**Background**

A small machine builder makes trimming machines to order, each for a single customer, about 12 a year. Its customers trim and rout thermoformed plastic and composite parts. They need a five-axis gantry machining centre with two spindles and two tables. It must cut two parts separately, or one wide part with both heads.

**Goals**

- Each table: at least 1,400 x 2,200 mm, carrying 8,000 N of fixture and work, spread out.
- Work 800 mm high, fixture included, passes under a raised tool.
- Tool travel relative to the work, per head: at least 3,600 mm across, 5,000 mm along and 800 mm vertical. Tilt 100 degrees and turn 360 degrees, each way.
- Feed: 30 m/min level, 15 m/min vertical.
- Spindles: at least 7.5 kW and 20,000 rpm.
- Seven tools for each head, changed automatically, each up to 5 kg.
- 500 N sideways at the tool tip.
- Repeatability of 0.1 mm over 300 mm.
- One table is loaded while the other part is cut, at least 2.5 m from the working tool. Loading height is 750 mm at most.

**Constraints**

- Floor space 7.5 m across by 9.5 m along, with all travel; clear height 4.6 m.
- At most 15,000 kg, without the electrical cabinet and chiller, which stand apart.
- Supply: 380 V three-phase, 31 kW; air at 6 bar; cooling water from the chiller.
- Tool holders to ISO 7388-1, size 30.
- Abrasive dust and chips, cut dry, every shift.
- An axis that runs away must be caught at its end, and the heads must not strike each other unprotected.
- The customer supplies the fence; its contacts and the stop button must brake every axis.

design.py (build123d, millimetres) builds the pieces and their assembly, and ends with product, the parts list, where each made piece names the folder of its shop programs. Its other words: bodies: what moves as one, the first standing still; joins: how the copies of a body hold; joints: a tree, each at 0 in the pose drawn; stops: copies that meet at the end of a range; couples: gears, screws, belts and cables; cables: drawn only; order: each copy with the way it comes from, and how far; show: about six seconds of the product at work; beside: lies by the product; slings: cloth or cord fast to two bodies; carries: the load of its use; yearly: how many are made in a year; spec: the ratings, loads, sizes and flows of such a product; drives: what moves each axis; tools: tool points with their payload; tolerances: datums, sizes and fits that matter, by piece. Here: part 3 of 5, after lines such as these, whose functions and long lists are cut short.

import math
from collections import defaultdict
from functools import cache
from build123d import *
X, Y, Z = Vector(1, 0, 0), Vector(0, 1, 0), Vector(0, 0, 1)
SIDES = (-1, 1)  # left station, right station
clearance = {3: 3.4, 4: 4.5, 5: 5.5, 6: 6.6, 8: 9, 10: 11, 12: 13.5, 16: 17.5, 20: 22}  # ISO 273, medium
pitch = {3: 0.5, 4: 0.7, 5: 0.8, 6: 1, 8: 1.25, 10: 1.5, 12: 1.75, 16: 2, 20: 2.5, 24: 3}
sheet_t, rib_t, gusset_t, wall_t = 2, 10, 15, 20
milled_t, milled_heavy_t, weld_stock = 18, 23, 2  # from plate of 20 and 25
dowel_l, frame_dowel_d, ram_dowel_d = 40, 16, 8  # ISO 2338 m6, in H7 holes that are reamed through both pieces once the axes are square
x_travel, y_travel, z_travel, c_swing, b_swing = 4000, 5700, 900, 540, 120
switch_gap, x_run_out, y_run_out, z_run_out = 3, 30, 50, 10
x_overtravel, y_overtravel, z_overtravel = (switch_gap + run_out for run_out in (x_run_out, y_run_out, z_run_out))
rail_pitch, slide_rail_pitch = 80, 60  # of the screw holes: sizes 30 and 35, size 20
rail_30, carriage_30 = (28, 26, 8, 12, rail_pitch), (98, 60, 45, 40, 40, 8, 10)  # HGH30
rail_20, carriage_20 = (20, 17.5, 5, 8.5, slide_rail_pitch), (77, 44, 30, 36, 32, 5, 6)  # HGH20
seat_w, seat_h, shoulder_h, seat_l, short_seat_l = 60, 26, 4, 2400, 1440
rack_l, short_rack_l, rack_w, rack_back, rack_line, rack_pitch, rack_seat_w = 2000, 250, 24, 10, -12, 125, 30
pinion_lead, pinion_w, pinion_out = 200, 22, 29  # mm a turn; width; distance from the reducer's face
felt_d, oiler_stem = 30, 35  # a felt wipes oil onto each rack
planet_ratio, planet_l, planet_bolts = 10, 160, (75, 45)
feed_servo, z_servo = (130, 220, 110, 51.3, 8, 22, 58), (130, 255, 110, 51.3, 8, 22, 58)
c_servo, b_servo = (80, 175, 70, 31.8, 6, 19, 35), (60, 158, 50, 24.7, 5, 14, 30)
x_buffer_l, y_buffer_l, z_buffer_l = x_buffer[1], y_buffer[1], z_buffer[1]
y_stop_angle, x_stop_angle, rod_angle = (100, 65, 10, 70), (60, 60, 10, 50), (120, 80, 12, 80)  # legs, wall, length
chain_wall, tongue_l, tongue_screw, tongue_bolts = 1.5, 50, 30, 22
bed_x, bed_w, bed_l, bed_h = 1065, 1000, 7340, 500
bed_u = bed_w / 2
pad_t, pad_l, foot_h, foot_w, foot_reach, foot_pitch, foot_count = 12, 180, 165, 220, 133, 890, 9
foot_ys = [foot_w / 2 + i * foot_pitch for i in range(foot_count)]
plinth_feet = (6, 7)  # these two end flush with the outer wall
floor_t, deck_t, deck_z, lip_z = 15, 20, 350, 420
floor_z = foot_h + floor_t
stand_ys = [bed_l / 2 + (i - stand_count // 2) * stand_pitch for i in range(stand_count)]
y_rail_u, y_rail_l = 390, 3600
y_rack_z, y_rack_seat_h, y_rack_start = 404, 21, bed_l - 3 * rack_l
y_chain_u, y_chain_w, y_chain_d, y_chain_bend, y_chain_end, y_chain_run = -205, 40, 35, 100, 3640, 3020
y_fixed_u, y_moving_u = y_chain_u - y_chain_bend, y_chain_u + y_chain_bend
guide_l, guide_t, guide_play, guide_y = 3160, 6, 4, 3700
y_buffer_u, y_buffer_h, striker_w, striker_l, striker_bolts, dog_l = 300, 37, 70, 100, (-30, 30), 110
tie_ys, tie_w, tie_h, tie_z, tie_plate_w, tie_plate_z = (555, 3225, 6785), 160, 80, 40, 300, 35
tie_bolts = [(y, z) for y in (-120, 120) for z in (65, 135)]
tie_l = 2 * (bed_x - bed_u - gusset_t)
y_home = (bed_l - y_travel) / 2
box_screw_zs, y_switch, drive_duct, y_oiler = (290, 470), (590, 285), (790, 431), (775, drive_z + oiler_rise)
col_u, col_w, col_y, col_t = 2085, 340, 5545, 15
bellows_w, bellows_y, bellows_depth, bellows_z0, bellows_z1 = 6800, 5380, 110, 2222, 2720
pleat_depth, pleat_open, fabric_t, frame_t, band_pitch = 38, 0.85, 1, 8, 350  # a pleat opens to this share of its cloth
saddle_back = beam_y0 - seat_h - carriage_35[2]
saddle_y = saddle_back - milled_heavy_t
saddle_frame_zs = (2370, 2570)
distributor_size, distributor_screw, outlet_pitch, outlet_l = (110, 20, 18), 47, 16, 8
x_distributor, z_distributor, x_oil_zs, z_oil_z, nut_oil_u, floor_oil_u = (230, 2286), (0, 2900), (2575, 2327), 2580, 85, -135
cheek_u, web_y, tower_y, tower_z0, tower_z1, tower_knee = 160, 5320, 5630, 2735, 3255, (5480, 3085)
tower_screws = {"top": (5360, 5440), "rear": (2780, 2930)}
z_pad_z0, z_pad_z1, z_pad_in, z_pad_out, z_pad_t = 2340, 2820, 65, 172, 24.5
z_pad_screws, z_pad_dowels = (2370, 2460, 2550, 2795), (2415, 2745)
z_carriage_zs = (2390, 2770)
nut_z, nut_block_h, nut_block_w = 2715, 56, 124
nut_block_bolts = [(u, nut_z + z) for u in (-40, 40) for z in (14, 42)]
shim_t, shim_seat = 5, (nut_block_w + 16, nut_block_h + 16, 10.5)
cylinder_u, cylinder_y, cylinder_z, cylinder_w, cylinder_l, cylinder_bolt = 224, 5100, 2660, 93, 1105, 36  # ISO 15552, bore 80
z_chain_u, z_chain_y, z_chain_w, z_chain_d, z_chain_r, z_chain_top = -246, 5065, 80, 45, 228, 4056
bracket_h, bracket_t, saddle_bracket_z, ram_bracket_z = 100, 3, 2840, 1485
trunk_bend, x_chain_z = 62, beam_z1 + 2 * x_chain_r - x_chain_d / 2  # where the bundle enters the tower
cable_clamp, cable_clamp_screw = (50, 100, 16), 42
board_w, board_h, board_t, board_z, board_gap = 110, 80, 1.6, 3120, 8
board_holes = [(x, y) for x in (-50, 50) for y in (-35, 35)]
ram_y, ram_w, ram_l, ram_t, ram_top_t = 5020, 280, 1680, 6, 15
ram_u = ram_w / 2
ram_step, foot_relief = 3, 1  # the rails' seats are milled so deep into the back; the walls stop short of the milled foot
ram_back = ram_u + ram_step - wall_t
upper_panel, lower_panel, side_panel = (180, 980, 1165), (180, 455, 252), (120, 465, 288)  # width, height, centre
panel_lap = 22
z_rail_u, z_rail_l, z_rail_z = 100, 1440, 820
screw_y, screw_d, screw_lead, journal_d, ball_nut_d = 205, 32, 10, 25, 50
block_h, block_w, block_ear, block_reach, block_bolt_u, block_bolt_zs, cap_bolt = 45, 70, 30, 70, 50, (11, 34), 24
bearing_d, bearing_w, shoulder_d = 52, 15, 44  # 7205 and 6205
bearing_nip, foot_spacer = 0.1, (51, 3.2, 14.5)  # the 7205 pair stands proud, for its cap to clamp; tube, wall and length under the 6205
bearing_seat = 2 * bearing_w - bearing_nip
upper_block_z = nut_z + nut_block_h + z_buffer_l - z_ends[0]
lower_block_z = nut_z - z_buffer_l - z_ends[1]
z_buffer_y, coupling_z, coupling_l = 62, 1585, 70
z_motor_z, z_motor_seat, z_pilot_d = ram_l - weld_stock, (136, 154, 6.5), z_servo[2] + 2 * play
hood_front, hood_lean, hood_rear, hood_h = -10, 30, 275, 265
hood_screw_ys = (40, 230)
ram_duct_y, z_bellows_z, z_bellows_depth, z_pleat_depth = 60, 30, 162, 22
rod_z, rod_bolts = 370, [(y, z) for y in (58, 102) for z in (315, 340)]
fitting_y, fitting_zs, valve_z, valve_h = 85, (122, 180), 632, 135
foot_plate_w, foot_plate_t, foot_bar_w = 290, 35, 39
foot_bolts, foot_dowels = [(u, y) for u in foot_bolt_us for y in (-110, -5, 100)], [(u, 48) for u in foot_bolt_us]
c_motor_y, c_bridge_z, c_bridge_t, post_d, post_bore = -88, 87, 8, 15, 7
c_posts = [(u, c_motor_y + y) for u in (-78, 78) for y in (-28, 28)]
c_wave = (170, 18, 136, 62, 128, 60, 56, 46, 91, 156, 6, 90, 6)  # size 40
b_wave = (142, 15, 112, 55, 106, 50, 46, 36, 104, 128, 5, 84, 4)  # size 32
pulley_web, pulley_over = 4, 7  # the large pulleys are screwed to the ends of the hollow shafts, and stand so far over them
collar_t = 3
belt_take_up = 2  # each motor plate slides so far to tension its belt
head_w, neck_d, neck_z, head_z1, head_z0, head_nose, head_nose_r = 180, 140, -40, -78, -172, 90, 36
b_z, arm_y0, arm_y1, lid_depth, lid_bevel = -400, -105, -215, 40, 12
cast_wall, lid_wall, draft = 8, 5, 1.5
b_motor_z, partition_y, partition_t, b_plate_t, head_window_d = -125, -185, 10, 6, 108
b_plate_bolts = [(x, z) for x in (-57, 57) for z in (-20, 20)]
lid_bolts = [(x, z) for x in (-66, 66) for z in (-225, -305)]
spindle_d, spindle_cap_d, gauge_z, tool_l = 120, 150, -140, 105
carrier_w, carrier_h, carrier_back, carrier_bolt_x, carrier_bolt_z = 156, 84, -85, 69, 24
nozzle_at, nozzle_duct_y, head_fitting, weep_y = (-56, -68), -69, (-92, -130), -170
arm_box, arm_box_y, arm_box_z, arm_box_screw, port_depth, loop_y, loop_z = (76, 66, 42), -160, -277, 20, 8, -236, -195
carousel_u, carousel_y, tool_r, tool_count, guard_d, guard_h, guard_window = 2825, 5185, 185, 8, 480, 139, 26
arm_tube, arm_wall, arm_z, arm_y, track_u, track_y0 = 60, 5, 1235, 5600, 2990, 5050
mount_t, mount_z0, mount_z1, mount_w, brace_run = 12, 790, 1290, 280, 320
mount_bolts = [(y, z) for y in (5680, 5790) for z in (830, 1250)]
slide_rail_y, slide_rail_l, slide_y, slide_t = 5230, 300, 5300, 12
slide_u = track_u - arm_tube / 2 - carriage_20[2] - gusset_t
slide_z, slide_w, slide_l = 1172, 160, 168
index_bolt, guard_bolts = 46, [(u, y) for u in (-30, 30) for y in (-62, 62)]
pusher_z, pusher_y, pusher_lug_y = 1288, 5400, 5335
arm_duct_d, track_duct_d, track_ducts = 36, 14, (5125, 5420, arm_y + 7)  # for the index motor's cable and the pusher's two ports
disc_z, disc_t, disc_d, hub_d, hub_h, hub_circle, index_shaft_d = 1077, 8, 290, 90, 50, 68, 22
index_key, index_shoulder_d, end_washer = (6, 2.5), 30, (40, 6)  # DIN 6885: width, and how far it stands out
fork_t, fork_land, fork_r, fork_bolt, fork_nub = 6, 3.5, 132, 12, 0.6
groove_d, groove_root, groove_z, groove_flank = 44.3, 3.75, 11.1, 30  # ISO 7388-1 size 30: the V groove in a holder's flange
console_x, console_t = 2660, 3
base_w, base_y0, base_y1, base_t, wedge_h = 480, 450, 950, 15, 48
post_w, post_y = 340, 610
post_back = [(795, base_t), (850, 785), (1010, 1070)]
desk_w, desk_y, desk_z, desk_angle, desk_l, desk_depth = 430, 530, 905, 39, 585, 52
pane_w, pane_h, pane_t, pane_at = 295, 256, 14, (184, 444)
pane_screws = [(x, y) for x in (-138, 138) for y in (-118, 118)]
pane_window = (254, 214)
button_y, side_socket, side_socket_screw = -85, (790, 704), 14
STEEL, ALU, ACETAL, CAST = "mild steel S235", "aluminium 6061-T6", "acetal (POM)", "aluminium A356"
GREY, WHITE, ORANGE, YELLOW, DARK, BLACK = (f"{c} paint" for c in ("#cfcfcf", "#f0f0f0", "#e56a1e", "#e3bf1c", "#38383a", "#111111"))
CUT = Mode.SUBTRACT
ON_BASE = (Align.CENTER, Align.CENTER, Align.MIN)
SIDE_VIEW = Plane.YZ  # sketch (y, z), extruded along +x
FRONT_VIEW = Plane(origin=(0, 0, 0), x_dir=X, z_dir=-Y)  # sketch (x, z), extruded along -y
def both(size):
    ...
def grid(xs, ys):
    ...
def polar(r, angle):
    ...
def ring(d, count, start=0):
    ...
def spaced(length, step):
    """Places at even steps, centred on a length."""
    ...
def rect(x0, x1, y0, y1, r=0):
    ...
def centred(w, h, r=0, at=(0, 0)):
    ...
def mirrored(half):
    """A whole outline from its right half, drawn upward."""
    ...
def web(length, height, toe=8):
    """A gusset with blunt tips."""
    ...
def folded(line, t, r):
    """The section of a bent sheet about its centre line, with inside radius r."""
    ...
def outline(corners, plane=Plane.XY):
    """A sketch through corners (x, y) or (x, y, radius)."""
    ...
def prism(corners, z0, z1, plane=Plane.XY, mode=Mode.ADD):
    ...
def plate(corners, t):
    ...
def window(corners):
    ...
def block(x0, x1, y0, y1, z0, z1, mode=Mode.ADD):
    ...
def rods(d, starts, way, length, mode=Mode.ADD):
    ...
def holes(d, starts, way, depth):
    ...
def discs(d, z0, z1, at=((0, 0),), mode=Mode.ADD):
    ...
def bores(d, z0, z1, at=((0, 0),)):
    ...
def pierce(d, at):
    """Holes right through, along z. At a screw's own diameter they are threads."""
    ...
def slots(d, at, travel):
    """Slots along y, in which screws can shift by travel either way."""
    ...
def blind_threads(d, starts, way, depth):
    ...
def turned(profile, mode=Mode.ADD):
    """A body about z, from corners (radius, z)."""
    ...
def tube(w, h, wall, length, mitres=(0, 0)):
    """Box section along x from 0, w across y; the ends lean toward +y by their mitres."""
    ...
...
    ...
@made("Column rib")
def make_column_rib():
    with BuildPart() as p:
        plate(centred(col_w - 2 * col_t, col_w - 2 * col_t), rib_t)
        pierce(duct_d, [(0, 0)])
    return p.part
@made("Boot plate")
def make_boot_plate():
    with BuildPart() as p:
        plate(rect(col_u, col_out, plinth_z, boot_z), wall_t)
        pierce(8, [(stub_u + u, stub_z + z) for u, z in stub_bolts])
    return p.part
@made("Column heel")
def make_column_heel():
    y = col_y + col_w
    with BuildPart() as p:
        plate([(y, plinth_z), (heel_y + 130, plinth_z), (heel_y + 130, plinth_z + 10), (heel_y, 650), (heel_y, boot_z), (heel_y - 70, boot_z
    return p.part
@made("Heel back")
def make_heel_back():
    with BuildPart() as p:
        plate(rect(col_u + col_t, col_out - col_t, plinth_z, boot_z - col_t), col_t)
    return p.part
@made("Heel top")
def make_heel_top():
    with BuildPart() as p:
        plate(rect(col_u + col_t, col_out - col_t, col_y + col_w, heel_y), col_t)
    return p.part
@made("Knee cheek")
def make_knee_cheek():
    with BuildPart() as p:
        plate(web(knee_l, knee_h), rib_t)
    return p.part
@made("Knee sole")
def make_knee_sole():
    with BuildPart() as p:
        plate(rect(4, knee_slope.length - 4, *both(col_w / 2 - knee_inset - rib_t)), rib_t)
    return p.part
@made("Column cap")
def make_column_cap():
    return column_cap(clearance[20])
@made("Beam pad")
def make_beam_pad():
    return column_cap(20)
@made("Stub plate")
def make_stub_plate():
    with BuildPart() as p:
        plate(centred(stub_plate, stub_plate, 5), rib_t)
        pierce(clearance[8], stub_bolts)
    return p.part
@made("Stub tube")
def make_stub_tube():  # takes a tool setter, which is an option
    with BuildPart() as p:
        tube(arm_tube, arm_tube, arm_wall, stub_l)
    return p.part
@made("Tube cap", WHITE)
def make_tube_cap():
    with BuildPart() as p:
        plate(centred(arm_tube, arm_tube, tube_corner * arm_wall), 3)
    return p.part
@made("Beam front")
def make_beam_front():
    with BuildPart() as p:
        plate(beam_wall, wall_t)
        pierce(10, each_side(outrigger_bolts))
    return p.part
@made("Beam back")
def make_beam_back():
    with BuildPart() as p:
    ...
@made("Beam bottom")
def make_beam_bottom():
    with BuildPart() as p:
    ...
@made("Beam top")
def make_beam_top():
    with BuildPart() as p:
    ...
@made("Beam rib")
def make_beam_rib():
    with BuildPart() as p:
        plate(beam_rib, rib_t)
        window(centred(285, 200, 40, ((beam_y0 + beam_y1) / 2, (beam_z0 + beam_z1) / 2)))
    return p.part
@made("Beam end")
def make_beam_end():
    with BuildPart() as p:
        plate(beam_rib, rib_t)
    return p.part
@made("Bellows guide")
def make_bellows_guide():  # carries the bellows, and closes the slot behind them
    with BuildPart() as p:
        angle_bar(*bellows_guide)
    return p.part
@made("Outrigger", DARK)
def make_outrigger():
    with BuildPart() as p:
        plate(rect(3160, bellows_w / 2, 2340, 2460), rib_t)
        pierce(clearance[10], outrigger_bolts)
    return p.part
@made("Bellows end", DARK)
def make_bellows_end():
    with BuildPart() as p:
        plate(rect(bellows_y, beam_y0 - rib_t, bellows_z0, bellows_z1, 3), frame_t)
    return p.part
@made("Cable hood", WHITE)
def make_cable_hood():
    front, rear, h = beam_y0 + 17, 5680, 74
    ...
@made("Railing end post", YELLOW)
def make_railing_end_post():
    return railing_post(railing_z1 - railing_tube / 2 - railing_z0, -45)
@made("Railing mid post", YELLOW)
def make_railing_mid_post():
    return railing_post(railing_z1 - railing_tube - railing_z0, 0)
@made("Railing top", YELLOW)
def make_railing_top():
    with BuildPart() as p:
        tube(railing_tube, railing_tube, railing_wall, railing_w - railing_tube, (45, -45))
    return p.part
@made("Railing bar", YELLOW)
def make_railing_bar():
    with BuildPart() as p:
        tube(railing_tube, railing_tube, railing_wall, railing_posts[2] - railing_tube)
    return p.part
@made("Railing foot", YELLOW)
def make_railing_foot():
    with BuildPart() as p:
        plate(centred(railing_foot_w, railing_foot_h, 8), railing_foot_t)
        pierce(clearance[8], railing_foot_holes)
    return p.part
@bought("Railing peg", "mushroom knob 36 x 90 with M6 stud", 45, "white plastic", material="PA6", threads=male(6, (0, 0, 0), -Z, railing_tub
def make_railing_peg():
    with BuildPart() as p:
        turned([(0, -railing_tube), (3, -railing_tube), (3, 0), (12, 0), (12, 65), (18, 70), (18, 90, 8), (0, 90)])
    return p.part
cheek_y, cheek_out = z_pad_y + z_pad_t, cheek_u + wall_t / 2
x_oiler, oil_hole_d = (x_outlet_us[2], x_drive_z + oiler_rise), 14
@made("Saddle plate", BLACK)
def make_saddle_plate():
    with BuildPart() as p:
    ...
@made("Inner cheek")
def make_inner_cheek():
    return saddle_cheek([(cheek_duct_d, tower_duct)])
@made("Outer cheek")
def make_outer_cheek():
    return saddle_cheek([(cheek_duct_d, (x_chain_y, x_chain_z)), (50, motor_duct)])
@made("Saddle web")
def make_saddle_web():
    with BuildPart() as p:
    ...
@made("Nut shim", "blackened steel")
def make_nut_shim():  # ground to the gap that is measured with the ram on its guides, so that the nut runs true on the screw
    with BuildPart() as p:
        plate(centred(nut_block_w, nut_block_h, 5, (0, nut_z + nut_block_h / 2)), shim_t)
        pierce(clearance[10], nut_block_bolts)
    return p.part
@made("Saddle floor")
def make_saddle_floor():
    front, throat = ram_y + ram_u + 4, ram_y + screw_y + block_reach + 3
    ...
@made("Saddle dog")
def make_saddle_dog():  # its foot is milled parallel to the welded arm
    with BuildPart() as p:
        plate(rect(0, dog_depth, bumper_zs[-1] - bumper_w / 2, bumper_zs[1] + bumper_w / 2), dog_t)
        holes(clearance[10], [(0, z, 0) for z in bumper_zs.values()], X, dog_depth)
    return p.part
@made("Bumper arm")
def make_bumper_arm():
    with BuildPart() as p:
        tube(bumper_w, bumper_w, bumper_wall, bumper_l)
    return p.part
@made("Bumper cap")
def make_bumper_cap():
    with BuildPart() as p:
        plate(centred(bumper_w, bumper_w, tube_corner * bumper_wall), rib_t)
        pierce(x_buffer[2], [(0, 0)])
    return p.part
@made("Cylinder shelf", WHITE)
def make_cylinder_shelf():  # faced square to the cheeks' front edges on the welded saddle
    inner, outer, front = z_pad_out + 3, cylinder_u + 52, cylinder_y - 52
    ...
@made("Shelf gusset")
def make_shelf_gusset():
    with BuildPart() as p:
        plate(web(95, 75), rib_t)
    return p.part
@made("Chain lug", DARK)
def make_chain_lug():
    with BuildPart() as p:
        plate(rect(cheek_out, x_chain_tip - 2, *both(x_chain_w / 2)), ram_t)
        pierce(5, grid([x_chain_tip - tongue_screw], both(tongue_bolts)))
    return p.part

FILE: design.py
def chain_bracket(root_u):
    """An angle that stands out from root_u on the inner side; the chain's tongue lies on its back, y = 0."""
    tip = z_chain_w / 2 - z_chain_u + 10
    with BuildPart() as p:
        plate(folded([(root_u, -ram_t / 2), (tip, -ram_t / 2), (tip, z_chain_d + 6)], ram_t, ram_t), bracket_h)
        holes(5, [(u - z_chain_u, 0, 0) for u in both(tongue_bolts)], -Y, ram_t)
    return p.part


@made("Saddle chain bracket")
def make_saddle_chain_bracket():
    return chain_bracket(cheek_out)


@made("Ram chain bracket", ORANGE)
def make_ram_chain_bracket():
    return chain_bracket(ram_u)


@made("Tower cover")
def make_tower_cover():
    half = sheet_t / 2
    line = [(web_y, tower_z1 + half), (tower_knee[0] + 0.8, tower_z1 + half), (tower_y + half, tower_knee[1] + 0.8), (tower_y + half, tower_z0)]
    with BuildPart() as p:
        prism(folded(line, sheet_t, 3), *both(cheek_out), SIDE_VIEW)
        holes(clearance[5], [(u, y, tower_z1) for u in both(cheek_u) for y in tower_screws["top"]], Z, sheet_t)
        holes(clearance[5], [(u, tower_y, z) for u in both(cheek_u) for z in tower_screws["rear"]], Y, sheet_t)
    return p.part


@made("Saddle frame", WHITE)
def make_saddle_frame():
    rear, throat = bellows_y + bellows_depth, saddle_back
    with BuildPart() as p:
        plate([(bellows_y, bellows_z0), (rear, bellows_z0), (rear, bellows_z0 + 25), (throat, bellows_z0 + 25, 4), (throat, bellows_z1 - 25, 4),
               (rear, bellows_z1 - 25), (rear, bellows_z1), (bellows_y, bellows_z1)], frame_t)
        pierce(clearance[6], grid([saddle_y + milled_heavy_t / 2], saddle_frame_zs))
    return p.part


@made("Sensor board", "green", "FR4")
def make_sensor_board():
    with BuildPart() as p:
        prism(centred(board_w, board_h), 0, board_t)
        pierce(3.2, board_holes)
    return p.part


# ---------------------------------------------------------------- rams
ram_h = ram_l - ram_top_t
ram_face = rect(-ram_u, ram_u, foot_relief, ram_h)
ram_inside = rect(*both(ram_u - ram_t), ram_t - ram_u, ram_back)
z_rail_screws = [(u, z_rail_z + z) for u in both(z_rail_u) for z in spaced(z_rail_l, rail_pitch)]
block_screws = [(u, z) for u in both(block_bolt_u) for dz in block_bolt_zs for z in (upper_block_z + dz, lower_block_z - dz)]
z_pad_holes = [(z_rail_u + u, cz + z) for cz in z_carriage_zs for z, u in carriage_holes(carriage_30)]


def panel_screws(size):
    w, h, z = size
    return grid(both(w / 2 - panel_lap / 2), [z + k * (h / 2 - panel_lap / 2) for k in ((-1, 0, 1) if h > 500 else (-1, 1))])


def hatch(size):
    window(centred(size[0] - 2 * panel_lap, size[1] - 2 * panel_lap, 12, (0, size[2])))
    pierce(4, panel_screws(size))


def panel(size):
    with BuildPart() as p:
        plate(centred(size[0], size[1], 12, (0, size[2])), sheet_t)
        pierce(clearance[4], panel_screws(size))
    return p.part


@made("Upper panel", ORANGE)
def make_upper_panel():
    return panel(upper_panel)


@made("Lower panel", ORANGE)
def make_lower_panel():
    return panel(lower_panel)


@made("Side panel", ORANGE)
def make_side_panel():
    return panel(side_panel)


@made("Ram front", ORANGE)
def make_ram_front():
    with BuildPart() as p:
        plate(ram_face, ram_t)
        hatch(upper_panel)
        hatch(lower_panel)
    return p.part


ram_side = rect(ram_t - ram_u, ram_back, foot_relief, ram_h)
ram_duct = (z_chain_y + z_chain_d / 2 - ram_y, ram_bracket_z + tongue_screw - trunk_bend)


@made("Ram inner side", ORANGE)
def make_ram_inner_side():
    with BuildPart() as p:
        plate(ram_side, ram_t)
        hatch(side_panel)
        pierce(12, grid([fitting_y], fitting_zs))
        window(centred(38, 66, 12, ram_duct))
        pierce(clearance[5], [(ram_duct[0], ram_duct[1] + z) for z in both(cable_clamp_screw)])
    return p.part


@made("Ram outer side", ORANGE)
def make_ram_outer_side():
    with BuildPart() as p:
        plate(ram_side, ram_t)
        pierce(12, grid([fitting_y], fitting_zs))
        pierce(clearance[8], rod_bolts)
    return p.part


@made("Rod pad", ORANGE)
def make_rod_pad():  # inside the wall, takes the rod bracket's screws
    with BuildPart() as p:
        plate(rect(40, 115, 297, 358, 5), rib_t)
        pierce(8, rod_bolts)
    return p.part


ram_shoulder_u = z_rail_u - rail_30[0] / 2
block_grooves = [(z - 1, z + block_h) for z in (upper_block_z, lower_block_z - block_h)]  # the ram's weight lies on the upper block's top


@made("Ram back", ORANGE)
def make_ram_back():
    """The rails lie against the shoulders of a raised middle strip, and the bearing blocks in grooves across it, all milled to one depth."""
    seat_z = wall_t / 2 - ram_step
    with BuildPart() as p:
        plate(ram_face, wall_t)
        for s in SIDES:
            block(*sorted((s * ram_shoulder_u, s * ram_w)), 0, ram_l, seat_z, wall_t, CUT)
        for groove in block_grooves:
            block(-ram_u, ram_u, *groove, seat_z, wall_t, CUT)
        pierce(8, z_rail_screws + block_screws)
    return p.part


@made("Ram rib", ORANGE)
def make_ram_rib():
    with BuildPart() as p:
        plate(ram_inside, ram_t)
        window(centred(190, 190, 40, (0, -6)))
    return p.part


@made("Ram foot bar", ORANGE)
def make_ram_foot_bar():
    with BuildPart() as p:
        plate(rect(ram_u - ram_t - foot_bar_w, ram_u - ram_t, ram_t - ram_u, ram_back), milled_t)  # faced square to the rails' seats
        pierce(10, [(u, y) for u, y in foot_bolts if u > 0])
        pierce(ram_dowel_d, foot_dowels[1:])
    return p.part


@made("Ram top", ORANGE)
def make_ram_top():
    """The motor's seat and pilot are milled on the welded ram, square to the bearing blocks' grooves and in line with the screw."""
    with BuildPart() as p:
        plate(rect(-ram_u, ram_u, -ram_u, hood_rear), ram_top_t)
        prism(centred(*z_motor_seat, (0, screw_y)), ram_top_t / 2 - weld_stock, ram_top_t, mode=CUT)
        pierce(z_pilot_d, [(0, screw_y)])
        pierce(8, [(u, screw_y + y) for u, y in servo_bolts(z_servo)])
        pierce(60, [(0, ram_duct_y)])
        for s in SIDES:
            blind_threads(5, [(s * ram_u, y, 0) for y in hood_screw_ys], X * -s, 12)
    return p.part


@made("Bellows shelf", GREY)
def make_bellows_shelf():
    with BuildPart() as p:
        plate(rect(-ram_u, ram_u, ram_u + ram_step, ram_u + z_bellows_depth + 2), ram_t)
    return p.part


hood_line = [(hood_front, ram_l), (hood_front + hood_lean, ram_l + hood_h - sheet_t / 2), (hood_rear + sheet_t, ram_l + hood_h - sheet_t / 2)]


@made("Cap front", ORANGE)
def make_cap_front():
    with BuildPart() as p:
        plate(folded([(hood_front, ram_l + 0.5), *hood_line[1:]], sheet_t, sheet_t), ram_w)
    return p.part


@made("Cap back", ORANGE)
def make_cap_back():
    with BuildPart() as p:
        plate(rect(-ram_u, ram_u, ram_h, ram_l + hood_h - sheet_t), sheet_t)
    return p.part


@made("Cap side", ORANGE)
def make_cap_side():
    with BuildPart() as p:
        plate([(hood_front - 3, ram_h), (hood_rear + sheet_t, ram_h), (hood_rear + sheet_t, ram_l + hood_h), (hood_front + hood_lean - 1, ram_l + hood_h, 4)], sheet_t)
        pierce(clearance[5], grid(hood_screw_ys, [ram_l - ram_top_t / 2]))
    return p.part


@made("Valve bracket", ORANGE)
def make_valve_bracket():
    with BuildPart() as p:
        plate(folded([(0, -105), (50, -105), (50, 20), (0, 20)], bracket_t, bracket_t), valve_h)
        holes(12, [(22, -110, 45)], Y, 10)
        holes(8.5, [(40, y, z) for y in (-65, -15) for z in (-45, -5, 35)], X, 20)
    return p.part


@made("Rod bracket")
def make_rod_bracket():
    t = rod_angle[2]
    with BuildPart() as p:
        angle_bar(*rod_angle)
        holes(clearance[20], [(cylinder_u - ram_u, 0, 0)], Y, t)
        holes(clearance[8], [(0, rod_z - z, y + ram_y - cylinder_y) for y, z in rod_bolts], X, t)
    return p.part


@made("Carriage pad", WHITE)
def make_carriage_pad():
    with BuildPart() as p:
        plate(rect(z_pad_in, z_pad_out, z_pad_z0, z_pad_z1), z_pad_t)  # ground on both faces
        pierce(clearance[8], z_pad_holes)
        pierce(clearance[10], grid([cheek_u], z_pad_screws))
        pierce(ram_dowel_d, grid([cheek_u], z_pad_dowels))
        pierce(oil_hole_d, [(z_rail_u, z_oil_z)])
    return p.part


cap_screws = grid(both(cap_bolt), both(cap_bolt))
lead_in, cap_thread, nut_thread = 0.5, 14, 18


def lead_ins(d, z, way):
    """A chamfer at the mouth of a bore about z that opens toward way."""
    turned([(0, z), (d / 2 + lead_in, z), (0, z - way * (d / 2 + lead_in))], CUT)


@made("Bearing block", "blackened steel")
def make_bearing_block():
    foot, ear, w = ram_u - screw_y, nut_block_w / 2, block_w / 2
    with BuildPart() as p:
        prism(mirrored([(ear, foot), (ear, foot + block_ear), (w, foot + block_ear, 8.5), (w, block_reach, 10)]), 0, block_h)
        pierce(shoulder_d, [(0, 0)])
        bores(bearing_d, block_h - bearing_seat, block_h)  # H7
        lead_ins(bearing_d, block_h, 1)
        blind_threads(6, at_z(cap_screws, block_h), -Z, cap_thread)
        holes(clearance[8], [(u, foot, z) for u in both(block_bolt_u) for z in block_bolt_zs], Y, block_ear)
    return p.part


@made("Bearing cap", "blackened steel")
def make_bearing_cap():
    with BuildPart() as p:
        plate(centred(block_w - 2, block_w - 2, 8), rib_t)
        pierce(shoulder_d, [(0, 0)])
        pierce(clearance[6], cap_screws)
    return p.part


@made("Bearing spacer", "blackened steel")
def make_bearing_spacer():
    d, wall, length = foot_spacer
    with BuildPart() as p:
        discs(d, 0, length)
        pierce(d - 2 * wall, [(0, 0)])
    return p.part


nut_block_l = web_y + weld_stock - shim_t - ram_y - screw_y


@made("Nut block", "blackened steel")
def make_nut_block():
    with BuildPart() as p:
        prism(mirrored([(nut_block_w / 2 - 16, -45), (nut_block_w / 2, -29), (nut_block_w / 2, nut_block_l)]), 0, nut_block_h)
        pierce(ball_nut_d, [(0, 0)])
        lead_ins(ball_nut_d, nut_block_h, 1)
        blind_threads(8, at_z(nut_bolts, nut_block_h), -Z, nut_thread)
        pierce(8, [(0, z_buffer_y)])
        blind_threads(10, [(u, nut_block_l, z - nut_z) for u, z in nut_block_bolts], -Y, 22)
    return p.part


foot_head_d, foot_sunk = 18, 11

@made("Ram foot plate", "#2b2b2d anodised aluminium", ALU)
def make_ram_foot_plate():
    with BuildPart() as p:
        prism(centred(foot_plate_w, foot_plate_w, 6), -foot_plate_t, 0)
        pierce(c_wave[2], [(0, 0)])
        bores(c_wave[0] + 1, -foot_plate_t, c_wave[1] - foot_plate_t)
        lead_ins(c_wave[2], c_wave[1] - foot_plate_t, -1)
        pierce(6, wave_bolts(c_wave) + c_posts)
        pierce(clearance[10], foot_bolts)
        pierce(ram_dowel_d, foot_dowels)
        bores(foot_head_d, -foot_plate_t, foot_sunk - foot_plate_t, foot_bolts)
    return p.part


@made("C motor post", "aluminium", ALU)
def make_c_motor_post():
    with BuildPart() as p:
        discs(post_d, 0, c_bridge_z)
        pierce(post_bore, [(0, 0)])
    return p.part


@made("C motor plate", "aluminium", ALU)
def make_c_motor_plate():
    with BuildPart() as p:
        plate(centred(180, 86, 6), c_bridge_t)
        pierce(c_servo[2] + 0.4, [(0, 0)])
        pierce(6, servo_bolts(c_servo))
        slots(clearance[6], [(u, y - c_motor_y) for u, y in c_posts], belt_take_up)
    return p.part


sleeve_wall = 2.5


def sleeve_outside(size):
    """From the free end: lead-in, shank and collar. It slides into the reducer's output, and two screws hold the collar."""
    r, seat_z, end = size[7] / 2 - 1.1, wave_face(size) + 3, -size[8] - pulley_over
    return [(r - lead_in, end), (r, end + 1), (r, seat_z, 0.4), (size[5] / 2 - 0.5, seat_z), (size[5] / 2 - 0.5, seat_z + collar_t)]


def sleeve_bore(size):
    return size[7] - 2 - 2 * sleeve_wall


def sleeve(size):
    """Lines the hollow shaft, so that the cables don't rub on it."""
    outside, bore = sleeve_outside(size), sleeve_bore(size) / 2
    with BuildPart() as p:
        turned([(bore, outside[0][1]), *outside, (bore, outside[-1][1])])
        pierce(clearance[3], collar_bolts(size))
    return p.part


@made("C sleeve", "white plastic", ACETAL)
def make_c_sleeve():
    return sleeve(c_wave)


@made("B sleeve", "white plastic", ACETAL)
def make_b_sleeve():
    return sleeve(b_wave)


# ---------------------------------------------------------------- heads
slope = math.tan(math.radians(draft))
b_boss, neck_t, b_wall_t = 4, 14, 14  # the reducer's boss stands out of the arm
neck_seat_d, neck_stock = 105, 2  # the neck's screws bear on a face that is milled from behind
motor_pocket, lid_thread = (136, 68, 10.5), 20


def drafted(side_view, w, edge):
    """A body across x, parted at x = 0 and eased at its two faces; side_view(inset) gives its corners."""
    half = w / 2
    rows = [(0, 0), (half - edge, slope * (half - edge)), (half - 0.3 * edge, slope * half + 0.3 * edge), (half, slope * half + edge)]
    rows = [(-x, inset) for x, inset in rows[:0:-1]] + rows
    return [outline(side_view(inset), SIDE_VIEW.offset(x)) for x, inset in rows]


def round_ended(w, top, y):
    """The arm's outline, seen along B."""
    with BuildSketch(FRONT_VIEW.offset(-y)) as sketch:
        with BuildLine():
            FilletPolyline((-w / 2, b_z), (-w / 2, top), (w / 2, top), (w / 2, b_z), radius=8)
            ThreePointArc((w / 2, b_z), (0, b_z - w / 2), (-w / 2, b_z))
        make_face()
    return sketch.sketch


def head_body(wall, rim):
    """The L-shaped casting, less wall all round; on the lid's side it runs out to y = rim."""
    def side_view(inset):
        i = inset + wall
        return [(rim, b_z - head_w), (arm_y0 - b_boss - i, b_z - head_w), (arm_y0 - b_boss - i, head_z0 + i, 24 + i),
                (head_nose - i, head_z0 + i, 6), (head_nose - i, head_z1 - i, 6), (rim, head_z1 - i)]
    w = head_w - 2 * wall
    with BuildPart() as p:
        loft(drafted(side_view, w, 6), ruled=True)
        extrude(round_ended(w + 0.2, 0, 200), amount=600, dir=-Y, mode=Mode.INTERSECT)
        nose = head_nose - wall + 1
        prism(mirrored([(w / 2 + 1, -400), (w / 2 + 1, nose, head_nose_r + 2 - wall)]), -600, 0, mode=Mode.INTERSECT)
    return p.part


def head_room(rim):
    """The cored room: motor tunnel, neck, belt well, and the openings to them."""
    # The small fillets that the core box and the pattern get by hand are left out
    with BuildPart() as p:
        add(head_body(cast_wall, rim))
        discs(neck_d - 2 * cast_wall - 10, b_motor_z, neck_z - neck_t - neck_stock)
        rods(b_wave[0], [(0, arm_y0, b_z)], -Y, b_wall_t, CUT)
        prism(rect(-head_w, head_w, head_z0 + 4, 0), -partition_y - partition_t, -partition_y + 3, FRONT_VIEW, CUT)
        prism(centred(94, 64, 5, (0, b_motor_z)), -partition_y - partition_t - 1, -partition_y + 4, FRONT_VIEW)
    return p.part


@made("Head housing", ORANGE, CAST)
def make_head_housing():
    with BuildPart() as p:
        add(head_body(0, arm_y1))
        discs(neck_d, head_z1 - 6, neck_z)
        rods(b_wave[0] + 6, [(0, arm_y0, b_z)], -Y, b_boss + 4)
        add(head_room(arm_y1 - 1), mode=CUT)
        bores(head_window_d, head_z0 - 1, b_motor_z)
        bores(c_wave[5], b_motor_z, neck_z)
        bores(neck_seat_d, b_motor_z, neck_z - neck_t)
        lead_ins(c_wave[5], neck_z, 1)
        bores(clearance[8], b_motor_z, neck_z, output_bolts(c_wave))
        holes(b_wave[2], [(0, arm_y0, b_z)], -Y, 30)
        holes(5, [(x, arm_y0, b_z + z) for x, z in wave_bolts(b_wave)], -Y, 30)
        prism(centred(*motor_pocket, (0, b_motor_z)), -partition_y, -partition_y + 4, FRONT_VIEW, CUT)
        holes(5, [(x, partition_y, b_motor_z + z) for x, z in b_plate_bolts], Y, partition_t + 1)
        holes(clearance[5], [(x, arm_y0, z) for x, z in lid_bolts], -Y, 30)
        holes(11, [(x, arm_y0, z) for x, z in lid_bolts], -Y, b_boss + 3)
        holes(12, [(head_w / 2, *head_fitting)], -X, 2 * cast_wall)  # M12 x 1
        holes(clearance[5], [(head_w / 2, arm_box_y + y, arm_box_z) for y in both(arm_box_screw)], -X, head_w)
        holes(clearance[5], [(0, weep_y, b_z - head_w / 2 - 1)], Z, 2 * cast_wall)  # drain
    return p.part


def lid_body(wall, rim):
    """The lid, less wall all round, from its rim at y = rim."""
    w, top, face = head_w - 2 * wall, head_z1 - 2 - wall, arm_y1 - lid_depth + wall
    bevel = lid_bevel - 0.6 * wall
    rows = [(rim, slope * (arm_y1 - rim)), (face + bevel, slope * (arm_y1 - face - bevel)), (face, slope * lid_depth + bevel)]
    with BuildPart() as p:
        loft([round_ended(w - 2 * inset, top - inset, y) for y, inset in rows], ruled=True)
    return p.part


def lid_casting(rim):
    with BuildPart() as p:
        add(lid_body(0, rim))
        add(lid_body(lid_wall, rim + 1), mode=CUT)
        with Locations(*[Location(Plane(origin=(x, rim, z), z_dir=-Y)) for x, z in lid_bolts]):
            depth = rim - arm_y1 + lid_depth - lid_wall + 1
            Cone(5.2 - slope * (rim - arm_y1), 5.2 + slope * (lid_depth - lid_wall + 1), depth, align=ON_BASE)
    return p.part


@made("Head lid", ORANGE, CAST)
def make_head_lid():
    with BuildPart() as p:
        add(lid_casting(arm_y1))
        blind_threads(5, [(x, arm_y1, z) for x, z in lid_bolts], -Y, lid_thread)
    return p.part


@made("B motor plate", "aluminium", ALU)
def make_b_motor_plate():
    with BuildPart() as p:
        plate(centred(130, 62, 11), b_plate_t)
        pierce(b_servo[2] + 0.4, [(0, 0)])
        pierce(5, servo_bolts(b_servo))
        slots(clearance[5], b_plate_bolts, belt_take_up)
    return p.part


carrier_screws = grid(both(carrier_bolt_x), both(carrier_bolt_z))
carrier_seat, carrier_thread, clamp_face, cap_seat = -68, 20, 24, 23
nozzle_thread = 14


@made("Spindle carrier", "aluminium", ALU)
def make_spindle_carrier():
    w = carrier_w / 2
    with BuildPart() as p:
        prism(mirrored([(w - 12, carrier_back), (w, carrier_back + 12), (w, -1)]), *both(carrier_h / 2))
        pierce(spindle_d, [(0, 0)])
        holes(b_wave[5], [(0, carrier_back, 0)], Y, -carrier_back)
        holes(clearance[8], [(x, carrier_back, z) for x, z in output_bolts(b_wave)], Y, -carrier_back)
        holes(14, [(x, carrier_seat, z) for x, z in output_bolts(b_wave)], Y, -carrier_back)
        blind_threads(8, [(x, -1, z) for x, z in carrier_screws], -Y, carrier_thread)
        pierce(10 - pitch[10], [nozzle_at])  # air passage from the fitting on top to the nozzle underneath
        for way in both(Z):
            holes(10, [Vector(nozzle_at) - way * (carrier_h / 2)], way, nozzle_thread)
        bores(clearance[8], 0, carrier_h, [(0, nozzle_duct_y)])  # lets the nozzle's hose out of the cable port
    return p.part


@made("Spindle clamp", "aluminium", ALU)
def make_spindle_clamp():
    w = carrier_w / 2
    with BuildPart() as p:
        prism(mirrored([(w, 1), (w, clamp_face), (w - 17, clamp_face, 10.5), (w - 17, 46), (33, 74)]), *both(carrier_h / 2))
        pierce(spindle_d, [(0, 0)])
        holes(clearance[8], [(x, 0, z) for x, z in carrier_screws], Y, w)
        holes(14, [(x, cap_seat, z) for x, z in carrier_screws], Y, w)
    return p.part


# ---------------------------------------------------------------- carousels
post_u = col_out + mount_t + arm_tube / 2
track_l = arm_y + arm_tube / 2 - track_y0
slide_rail_ys = [slide_rail_y + y for y in spaced(slide_rail_l, slide_rail_pitch)]


@made("Arm plate")
def make_arm_plate():
    with BuildPart() as p:
        plate(rect(col_y + 5, col_y + 5 + mount_w, mount_z0, mount_z1, 5), mount_t)
        pierce(clearance[12], mount_bolts)
        pierce(arm_duct_d + 8, [(arm_y, arm_z)])
    return p.part


@made("Arm post")
def make_arm_post():
    with BuildPart() as p:
        tube(arm_tube, arm_tube, arm_wall, arm_z - mount_z0 - 10, (0, -45))
        holes(arm_duct_d, [(arm_z - mount_z0 - 10, 0, 0)], -Y, arm_tube)
    return p.part


@made("Arm tube")
def make_arm_tube():
    with BuildPart() as p:
        tube(arm_tube, arm_tube, arm_wall, track_u - arm_tube / 2 - post_u, (45, 0))
    return p.part


@made("Arm brace")
def make_arm_brace():
    with BuildPart() as p:
        tube(arm_tube - 10, arm_tube - 10, 4, brace_run * math.sqrt(2), (45, -45))
    return p.part


@made("Arm gusset")
def make_arm_gusset():
    with BuildPart() as p:
        plate(web(180, 170), rib_t)
    return p.part


@made("Track tube", WHITE)
def make_track_tube():
    with BuildPart() as p:
        tube(arm_tube, arm_tube, arm_wall, track_l)
        holes(5, [(y - track_y0, 0, 0) for y in slide_rail_ys], -Y, arm_tube)
        holes(36, [(x, 0, 0) for x in (60, track_l - 50)], Y, arm_tube)
        holes(arm_duct_d, [(arm_y - track_y0, 0, 0)], -Y, arm_tube)
        pierce(track_duct_d, grid([y - track_y0 for y in track_ducts], [0]))
    return p.part


@made("Pusher lug", WHITE)
def make_pusher_lug():
    with BuildPart() as p:
        plate(rect(-20, 20, arm_z + arm_tube / 2, pusher_z + 22), rib_t)
        pierce(22, [(0, pusher_z)])  # M22 x 1.5
    return p.part


slide_screws = [(slide_y + y, arm_z + z) for y, z in carriage_holes(carriage_20)]


@made("Slide upright", WHITE)
def make_slide_upright():
    front = carousel_y - slide_w / 2
    with BuildPart() as p:
        plate(rect(front, pusher_lug_y, slide_z, pusher_z + 14), gusset_t)
        pierce(clearance[5], slide_screws)
    return p.part


@made("Slide base", WHITE)
def make_slide_base():
    with BuildPart() as p:
        plate(rect(slide_u - carousel_u - slide_l, slide_u - carousel_u, *both(slide_w / 2)), slide_t)
        pierce(70.4, [(0, 0)])
        pierce(6, index_bolts)
        pierce(5, guard_bolts)
    return p.part


@made("Slide gusset", WHITE)
def make_slide_gusset():
    with BuildPart() as p:
        plate(web(slide_l - 20, 105), frame_t)
    return p.part


@made("Slide lug", WHITE)
def make_slide_lug():
    with BuildPart() as p:
        plate(rect(slide_u + gusset_t, track_u + 16, pusher_z - 14, pusher_z + 14), rib_t)
        pierce(clearance[10], [(track_u, pusher_z)])  # the rod finds its own line, drawn in, before its two nuts are tightened
    return p.part


@made("Guard top", YELLOW)
def make_guard_top():
    r = guard_d / 2 - sheet_t
    with BuildPart() as p:
        discs(2 * r, *both(sheet_t / 2))
        for s in SIDES:  # the spindle reaches a tool through the inner window, its head's arm turned away
            window(centred(240, 2 * r * math.sin(math.radians(guard_window)), 20, (s * (tool_r + 35), 0)))
        pierce(72, [(0, 0)])
        pierce(clearance[5], guard_bolts)
    return p.part


@made("Guard band", YELLOW)
def make_guard_band():
    with BuildPart() as p:
        with BuildSketch(FRONT_VIEW):
            with Locations(((guard_d - sheet_t) / 2, 0)):
                Rectangle(sheet_t, guard_h)
        revolve(axis=Axis.Z, revolution_arc=180 - 2 * guard_window)
    return p.part


hub_bolts = ring(hub_circle, 4, 45)
hub_flange_t, hub_neck_d, keyway_to = 12, 46, index_shaft_d / 2 + index_key[1] + 0.3


@made("Disc hub", "aluminium", ALU)
def make_disc_hub():
    with BuildPart() as p:
        bore, neck = index_shaft_d / 2, hub_neck_d / 2
        turned([(bore, 0), (hub_d / 2, 0), (hub_d / 2, hub_flange_t), (neck, hub_flange_t), (neck, hub_h - 1), (neck - 1, hub_h), (bore, hub_h)])
        pierce(6, hub_bolts)
        block(0, keyway_to, *both(index_key[0] / 2), 0, hub_h, CUT)
    return p.part


@made("End washer", "blackened steel")
def make_end_washer():  # its screw draws disc and hub up against the shaft's shoulder
    with BuildPart() as p:
        discs(end_washer[0], *both(end_washer[1] / 2))
        pierce(clearance[8], [(0, 0)])
    return p.part


tool_angles = [360 * i / tool_count for i in range(tool_count)]
fork_screws = [tuple(Vector(fork_r, y).rotate(Axis.Z, angle))[:2] for angle in tool_angles for y in both(fork_bolt)]


@made("Tool disc", "aluminium", ALU)
def make_tool_disc():
    with BuildPart() as p:
        discs(disc_d, *both(disc_t / 2))
        pierce(index_shaft_d, [(0, 0)])  # H7, pilots it on the shaft
        pierce(clearance[6], hub_bolts)
        pierce(5, fork_screws)
    return p.part


fork_seat_r, fork_throat, fork_tip, fork_knee, fork_flare = groove_d / 2 + 0.05, groove_d / 2 - fork_nub, 14, 6, 25
fork_bevel = (fork_t - fork_land) / 2 / math.tan(math.radians(groove_flank))


def fork_mouth(grow, length):
    """One side of the throat and its lead-in, from the seat's centre."""
    flare = math.radians(fork_flare)
    return [(0, fork_throat + grow), (fork_knee - grow * math.tan(flare / 2), fork_throat + grow),
            (length, fork_throat + (length - fork_knee) * math.tan(flare) + grow / math.cos(flare))]


def about_x(half):
    return [*half, *[(c[0], -c[1], *c[2:]) for c in half[::-1]]]


def fork_blank():
    root = fork_r - tool_r
    with BuildPart() as p:
        plate(about_x([(root - 10, 22, 3), (-22, 30, 8), (fork_tip, 30, 1.5), *fork_mouth(0, fork_tip)[::-1], (0, 3), (root + 8, 3)]), fork_t)
        pierce(2 * fork_seat_r, [(0, 0)])
        pierce(clearance[5], grid([root], both(fork_bolt)))
    return p.part


@made("Tool fork", "black plastic", ACETAL)
def make_tool_fork():
    """Bevelled on both faces to the holder's V groove, which snaps past the two tips; the slit lets them spread."""
    rows = [(fork_bevel, -fork_t / 2), (0, -fork_land / 2), (0, fork_land / 2), (fork_bevel, fork_t / 2)]
    with BuildPart() as p:
        add(fork_blank())
        loft([outline(about_x(fork_mouth(grow, fork_tip + 2)), Plane.XY.offset(z)) for grow, z in rows], ruled=True, mode=CUT)
        turned([(0, -fork_t / 2), *[(fork_seat_r + grow, z) for grow, z in rows], (0, fork_t / 2)], CUT)
    return p.part


# ---------------------------------------------------------------- console
desk_way, desk_up = Vector(*polar(1, desk_angle)), Vector(*polar(1, desk_angle + 90))


def on_desk(along, above):
    """(y, z) of a place on the sloping desk."""
    return tuple(Vector(desk_y, desk_z) + desk_way * along + desk_up * above)[:2]


def under_desk(y):
    """(y, z) on the desk's underside."""
    y0, z0 = on_desk(0, -desk_depth - console_t / 2)
    return (y, z0 + (y - y0) * desk_way.Y / desk_way.X)


desk_lip_z = under_desk(desk_y + console_t)[1] - 1
wedge_y0, wedge_y1 = base_y0 + 28, base_y1 - 28


@made("Console base", WHITE)
def make_console_base():
    with BuildPart() as p:
        plate(rect(*both(base_w / 2), base_y0, base_y1, 25), base_t)
    return p.part


@made("Base wedge", WHITE)
def make_base_wedge():
    line = [(wedge_y0, base_t + 1.6), (wedge_y1, base_t + wedge_h), (wedge_y1, base_t)]
    with BuildPart() as p:
        prism(folded(line, console_t, console_t), *both(base_w / 2 - console_t), SIDE_VIEW)
        rise = Vector(0, wedge_y1 - wedge_y0, wedge_h - 1.6)
        top = Plane(origin=(0, *line[0]), x_dir=X, z_dir=X.cross(rise))
        prism(rect(*both(post_w / 2 + 1), post_y - wedge_y0 - 1, post_back[0][0] - wedge_y0 + 9), -5, 5, top, CUT)
    return p.part


@made("Wedge side", WHITE)
def make_wedge_side():
    with BuildPart() as p:
        plate([(wedge_y0, base_t), (wedge_y1 + 1.5, base_t), (wedge_y1 + 1.5, base_t + wedge_h + 1.7, 6), (wedge_y0, base_t + 3.2)], console_t)
    return p.part


@made("Post side", WHITE)
def make_post_side():
    with BuildPart() as p:
        plate([(post_y, base_t), *post_back, under_desk(post_back[-1][0]), under_desk(post_y)], console_t)
        pierce(21, [side_socket])
        pierce(3, [(side_socket[0] + y, side_socket[1]) for y in both(side_socket_screw)])
    return p.part


@made("Post front", WHITE)
def make_post_front():
    with BuildPart() as p:
        plate(rect(*both(post_w / 2 - console_t), base_t, under_desk(post_y)[1]), console_t)
    return p.part


@made("Post back", WHITE)
def make_post_back():
    line = [(y - 2, z) for y, z in [(post_back[0][0], base_t + 0.2), *post_back[1:], under_desk(post_back[-1][0])]]
    with BuildPart() as p:
        plate(folded([*line[:-1], (line[-1][0], line[-1][1] - 3)], console_t, console_t), post_w - 2 * console_t)
    return p.part


@made("Desk floor", WHITE)
def make_desk_floor():
    with BuildPart() as p:
        plate(rect(*both(desk_w / 2 - console_t), -36, desk_l - console_t / 2), console_t)
        window(rect(-100, 100, 140, 460, 10))
    return p.part


@made("Desk top", WHITE)
def make_desk_top():
    """Drawn with the desk level: the slope along y."""
    lip = desk_z - desk_lip_z
    line = [polar(-lip, 90 - desk_angle), (0, 0), (desk_l, 0), (desk_l, -desk_depth - console_t / 2)]
    with BuildPart() as p:
        prism(folded(line, console_t, 10), *both(desk_w / 2 - console_t), SIDE_VIEW)
        for y in pane_at:
            window(centred(*pane_window, 5, (0, y)))
            pierce(3, [(x, y + dy) for x, dy in pane_screws])
    return p.part


@made("Desk side", WHITE)
def make_desk_side():
    out = console_t / 2
    with BuildPart() as p:
        plate([(desk_y - out, desk_lip_z), (*under_desk(desk_y + console_t),), on_desk(desk_l + out, -desk_depth - out),
               (*on_desk(desk_l + out, out), 13), (desk_y - out, desk_z + 0.7, 13)], console_t)
    return p.part


# ---------------------------------------------------------------- fitting: where each copy stands, what it moves with, and when it goes in
places, bodies, joins, order = defaultdict(list), defaultdict(list, frame=[]), [], []
joints, couples, drives, stops, slings, tools, cables, flows = [], [], [], [], [], [], [], []

class Fitter:
    """Puts copies together in one station's coordinates. flip mirrors (or turns) these axes."""

    def __init__(self, origin=(0, 0, 0), flip=(1, 1), body="frame", steps=order):
        self.origin, self.flip, self.body, self.steps = Vector(origin), flip, body, steps

    def way(self, v):
        v = Vector(v)
        return Vector(v.X * self.flip[0], v.Y * self.flip[1], v.Z)

    def point(self, p):
        return self.origin + self.way(p)

    def flat(self, p, x=X, y=Y):
        """A plate, by the ways of its own x and y."""
        return Location(Plane(origin=self.point(p), x_dir=self.way(x), z_dir=self.way(x).cross(self.way(y))))

    def axial(self, p, z=Z, x=None):
        """A piece by the ways of its own z and x."""
        return Location(Plane(origin=self.point(p), x_dir=self.way(x or (Y if abs(Vector(z).X) > 0.9 else X)), z_dir=self.way(z)))

    def lying(self, p, y, z):
        """A bar by the ways of its own y and z."""
        return Location(Plane(origin=self.point(p), x_dir=self.way(y).cross(self.way(z)), z_dir=self.way(z)))

    def copy(self, name, spot, body=None):
        places[name].append(spot)
        copy = f"{name}-{len(places[name])}"
        bodies[body or self.body].append(copy)
        return copy

    def step(self, copies, way, travel=150, **more):
        self.steps.append({"put": copies, **({"from": list(self.way(way).normalized()), "travel": travel} if way and self.steps else {}), **more})
        return copies

    def put(self, name, spots, way=None, travel=150, body=None, how=None, **fast):
        """One step. Keywords such as weld=[copies] join each new copy to all of these, or, given a list of lists, each to its own."""
        copies = self.step([self.copy(name, spot, body) for spot in (spots if isinstance(spots, list) else [spots])], way, travel, **(how or {}))
        for word, others in fast.items():
            for i, copy in enumerate(copies):
                joins.extend([copy, other, word] for other in (others[i] if isinstance(others[0], list) else others))
        return copies

    def unit(self, parts, spot, way=None, travel=150):
        """The fixed and the moving parts of one bought unit, as {name: body}."""
        return self.step([self.copy(name, spot, body) for name, body in parts.items()], way, travel)

    def screws(self, d, length, points, way, kind="Screw", body=None, clear=5):
        """Screws whose heads bear at points and face way."""
        name = f"{kind} M{d}x{length}"
        pieces[name] = {"bought": f"{SCREWS[kind]} M{d}x{length}", **({"finish": "zinc steel"} if kind != "Set screw" else {})}
        return self.put(name, [self.axial(p, way) for p in points], way, length + clear, body)

    def screw_in(self, spot, d, length, point, way, kind="Screw", body=None):
        """One screw, given in the coordinates of the piece that stands at spot."""
        plane = Plane(spot)
        start = plane.from_local_coords(Vector(point))
        return Fitter(body=self.body, steps=self.steps).screws(d, length, [start], plane.from_local_coords(Vector(way)) - plane.origin, kind, body)

    def bench(self):
        """A fitter for what is built aside."""
        return Fitter(self.origin, self.flip, self.body, [])

    def fit(self, name, bench, way=None, travel=300, **more):
        first = not any("put" in step for step in self.steps)
        self.steps.append({"group": name, "steps": bench.steps})
        self.step([f"@{name}"], None if first else way, travel, **more)

    def joint(self, name, kind, on, at, axis, span=None, **more):
        joints.append({"name": name, "type": kind, "on": on, "moves": name, "at": list(self.point(at)), "axis": list(axis),
                       **({"range": list(span)} if span else {}), **more})


def each(copies, times=1):
    return [[copy] for copy in copies for _ in range(times)]


def axis(letter, side):
    return f"{letter}{1 if side < 0 else 2}"


def fit_rack_drive(f, name, at, out, across, slide_way, rack):
    """Servo, gearbox and pinion of an X or Y axis. out: toward the motor; across: the long way of the flange.

    The gearbox is pushed toward the rack within its screws' clearance to set the mesh.
    """
    pinion_body, rotor_body = f"{name} pinion", f"{name} rotor"
    spot, motor_at = f.axial(at, out, across), Vector(at) + out * planet_l
    side = out.cross(across)
    g = f.bench()
    _, output, hub = g.unit({"Gearbox": name, "Gearbox output": pinion_body, "Gearbox input": rotor_body}, spot)
    pinion = g.put("Pinion", spot, -out, 60, pinion_body, press=[output])
    motor = g.unit({"Feed motor": name, "Feed rotor": rotor_body}, f.axial(motor_at, out, across), out, 80)
    joins.append([hub, motor[1], "clamp"])
    g.screws(8, 25, [motor_at + out * servo_flange_t + across * a + side * b for a, b in servo_bolts(feed_servo)], out)
    g.screw_in(spot, 6, 20, (clamp_x, clamp_seat, planet_clamp_z), Y, body=rotor_body)
    f.fit(f"{name} drive", g, out, 150)
    f.screws(8, 30, [Vector(at) + out * planet_flange_t + across * a + side * b for a, b in planet_holes], out)
    turning = Z.cross(slide_way)  # the rack lies above the pinion
    f.joint(pinion_body, "hinge", name, at, -turning)
    f.joint(rotor_body, "hinge", name, at, -turning)
    couples.append({"follows": pinion_body, "drive": name, "ratio": 360 / pinion_lead, "between": [*pinion, rack], "unit": True})
    couples.append({"follows": rotor_body, "drive": pinion_body, "ratio": planet_ratio, "between": [hub, output], "unit": True})
    drives.append({"joint": name, "by": motor, "rated": 2800, "peak": 7200, "speed": 583})


def fit_racks(f, centres, back, out, seat_height, name="Rack", length=rack_l):
    """Lengths of rack, end to end."""
    along = back.cross(out)
    racks = [f.put(name, f.lying(Vector(c) + out * seat_height, back, out), out, 60)[0] for c in centres]
    f.screws(6, 30, [Vector(c) + out * (seat_height + rack_w - 7) + along * x for c in centres for x in spaced(length, rack_pitch)], out, clear=20)
    return racks


def fit_rails(f, name, size, length, centres, along, out, screw_l):
    rails = [f.put(name, f.axial(c, out, along), out, 60)[0] for c in centres]
    f.screws(size[2], screw_l, [Vector(c) + out * (size[1] - size[3]) + along * x for c in centres for x in spaced(length, size[4])], out)
    return rails


def fit_dowels(f, name, heads, way, into):
    """Pins whose outer ends lie at heads, pressed in from way."""
    f.put(name, [f.axial(Vector(p) - way * dowel_l, way) for p in heads], way, dowel_l + 15, press=into)


def fit_hand_covers(f, centres, y):
    f.put("Hand hole cover", [f.flat((u, y + sheet_t / 2, z), X, Z) for u, z in centres], Y, 20)
    f.screws(6, 16, [(u, y + sheet_t, z) for u, z in hand_screws(centres)], Y, "Button screw")


def fit_oiler(f, at, out):
    """The felt goes in from the rack's side of its plate, and is locked by a nut on the other."""
    f.put("Felt oiler", f.axial(at, out), -out, oiler_stem + 10)
    f.put("Switch nut", f.axial(at, out), out, oiler_stem + 10)


def fit_distributor(f, at, out):
    f.put("Distributor", f.axial(at, out, X * f.flip[0]), out, 40)
    f.screws(5, 30, [Vector(at) + X * u + out * distributor_size[2] for u in both(distributor_screw)], out)


# ---------------------------------------------------------------- beds and tables
y_rack_centres = [(-bed_u, y_rack_start + rack_l * (i + 0.5), y_rack_z) for i in range(3)]
y_ends = (y_home - y_overtravel, y_home + y_travel + y_overtravel)
y_buffer_ys = [end + s * (striker_l / 2 + y_buffer_l) for s, end in zip(SIDES, y_ends)]


def weld_bed(f):
    floor = f.put("Bed floor", f.flat((0, 0, foot_h + floor_t / 2)))
    for short in (False, True):
        ys = [y for i, y in enumerate(foot_ys) if (i in plinth_feet) == short]
        cheeks = f.put("Short foot cheek" if short else "Foot cheek",
                       [f.flat((0, y + dy, 2 * pad_t), X, Z) for y in ys for dy in both((foot_w - rib_t) / 2)], -Z, weld=floor)
        pairs = [cheeks[i:i + 2] for i in range(0, len(cheeks), 2)]
        f.put("Foot web", [f.flat((u, y, 2 * pad_t), Y, Z) for y in ys for u in both(bed_u - rib_t / 2)], -Z, 200, weld=[p for p in pairs for _ in SIDES])
        soles = f.put("Short foot sole" if short else "Foot sole", [f.flat((0, y, 1.5 * pad_t)) for y in ys], -Z, weld=pairs)
        for s in SIDES:
            plain = short and s > 0
            f.put("Plain foot pad" if plain else "Foot pad", [f.flat((s * (bed_u + (0 if plain else foot_reach)), y, pad_t / 2), X * s, Y) for y in ys], -Z, weld=each(soles))
    ribs = f.put("Bed rib", [f.flat((0, y, floor_z), X, Z) for y in foot_ys[1:-1]], Z, weld=floor)
    ribs = ribs + f.put("Bed end rib", [f.flat((0, y, floor_z), X, Z) for y in (rib_t / 2, bed_l - rib_t / 2)], Z, weld=floor)
    inner = f.put("Bed inner wall", f.flat((wall_t / 2 - bed_u, 0, floor_z), Y, Z), -X, weld=floor + ribs)
    outer = f.put("Bed outer wall", f.flat((bed_u - wall_t / 2, 0, floor_z), Y, Z), X, weld=floor + ribs)
    deck = f.put("Bed deck", f.flat((0, 0, deck_z - deck_t / 2)), Z, weld=inner + outer)
    for i in (-1, 0, 1):
        f.put("Rail seat", [f.lying((s * y_rail_u, bed_l / 2 + i * seat_l, deck_z), X * s, Z) for s in SIDES], Z, weld=deck)
    for centre in y_rack_centres:
        f.put("Y rack seat", f.lying(centre, Z, -X), -X, weld=inner)
    for s, y in zip(SIDES, y_buffer_ys):
        lug, wall = f.put("Y buffer lug", f.flat((y_buffer_u, y, deck_z), Y * s, Z), Z, weld=deck), y_stop_angle[2]
        f.put("Stop gusset", [f.flat((y_buffer_u + u, y + s * wall, deck_z + wall), Y * s, Z) for u in both(20)], Z, weld=lug)
    f.put("Stand lug", [f.flat((0, y + (gusset_t + wall_t) / 2, deck_z), X, Z) for y in stand_ys], Z, weld=deck)
    f.put("Cover spine", [f.flat((0, y, deck_z), Y, Z) for y in stand_ys[:-1]], Z, 200, weld=deck)
    beside = y_chain_d / 2 + guide_play + guide_t / 2  # both runs are guided on their backs; beyond the fixed end, the moving run on its inside too
    for way, us in ((-Y, (y_fixed_u - beside, y_moving_u + beside)), (Y, (y_moving_u - beside, y_moving_u + beside))):
        f.put("Chain guide", [f.flat((u, guide_y, deck_z), way, Z) for u in us], Z, weld=deck)
    f.put("Switch dog", [f.flat((-bed_u - rib_t / 2, y + y_switch[0] + s * (dog_l / 2 - y_run_out), y_switch[1]), Y, Z) for s, y in zip(SIDES, y_ends)], -X, weld=inner)
    f.put("Tie lug", [f.flat((wall_t / 2 - bed_u, y, 0), Y, Z) for y in tie_ys], -Z, 200, weld=floor)
    return f.put("Bed pad", f.flat((bed_u + milled_heavy_t / 2, 0, 0), Y, Z), X, weld=outer)


def fit_ties(f):
    for i, y in enumerate(tie_ys):
        g = f.bench()
        bar = g.put("Tie tube", g.flat((-tie_l / 2, y, tie_z + tie_h / 2)))
        plates = [g.put("Tie plate", g.flat((s * (tie_l + gusset_t) / 2, y, 0), Y, Z), X * s, weld=bar) for s in SIDES]
        g.put("Tie gusset", [g.flat((s * tie_l / 2, y + dy, tie_z + tie_h), X * -s, Z) for s in SIDES for dy in both(45)], Z,
              weld=[bar + end for end in plates for _ in SIDES])
        f.fit(f"tie {i + 1}", g, X)


def bolt_ties(f, side):
    f.screws(16, 35, [(side * tie_l / 2, y + dy, z) for y in tie_ys for dy, z in tie_bolts], X * -side)
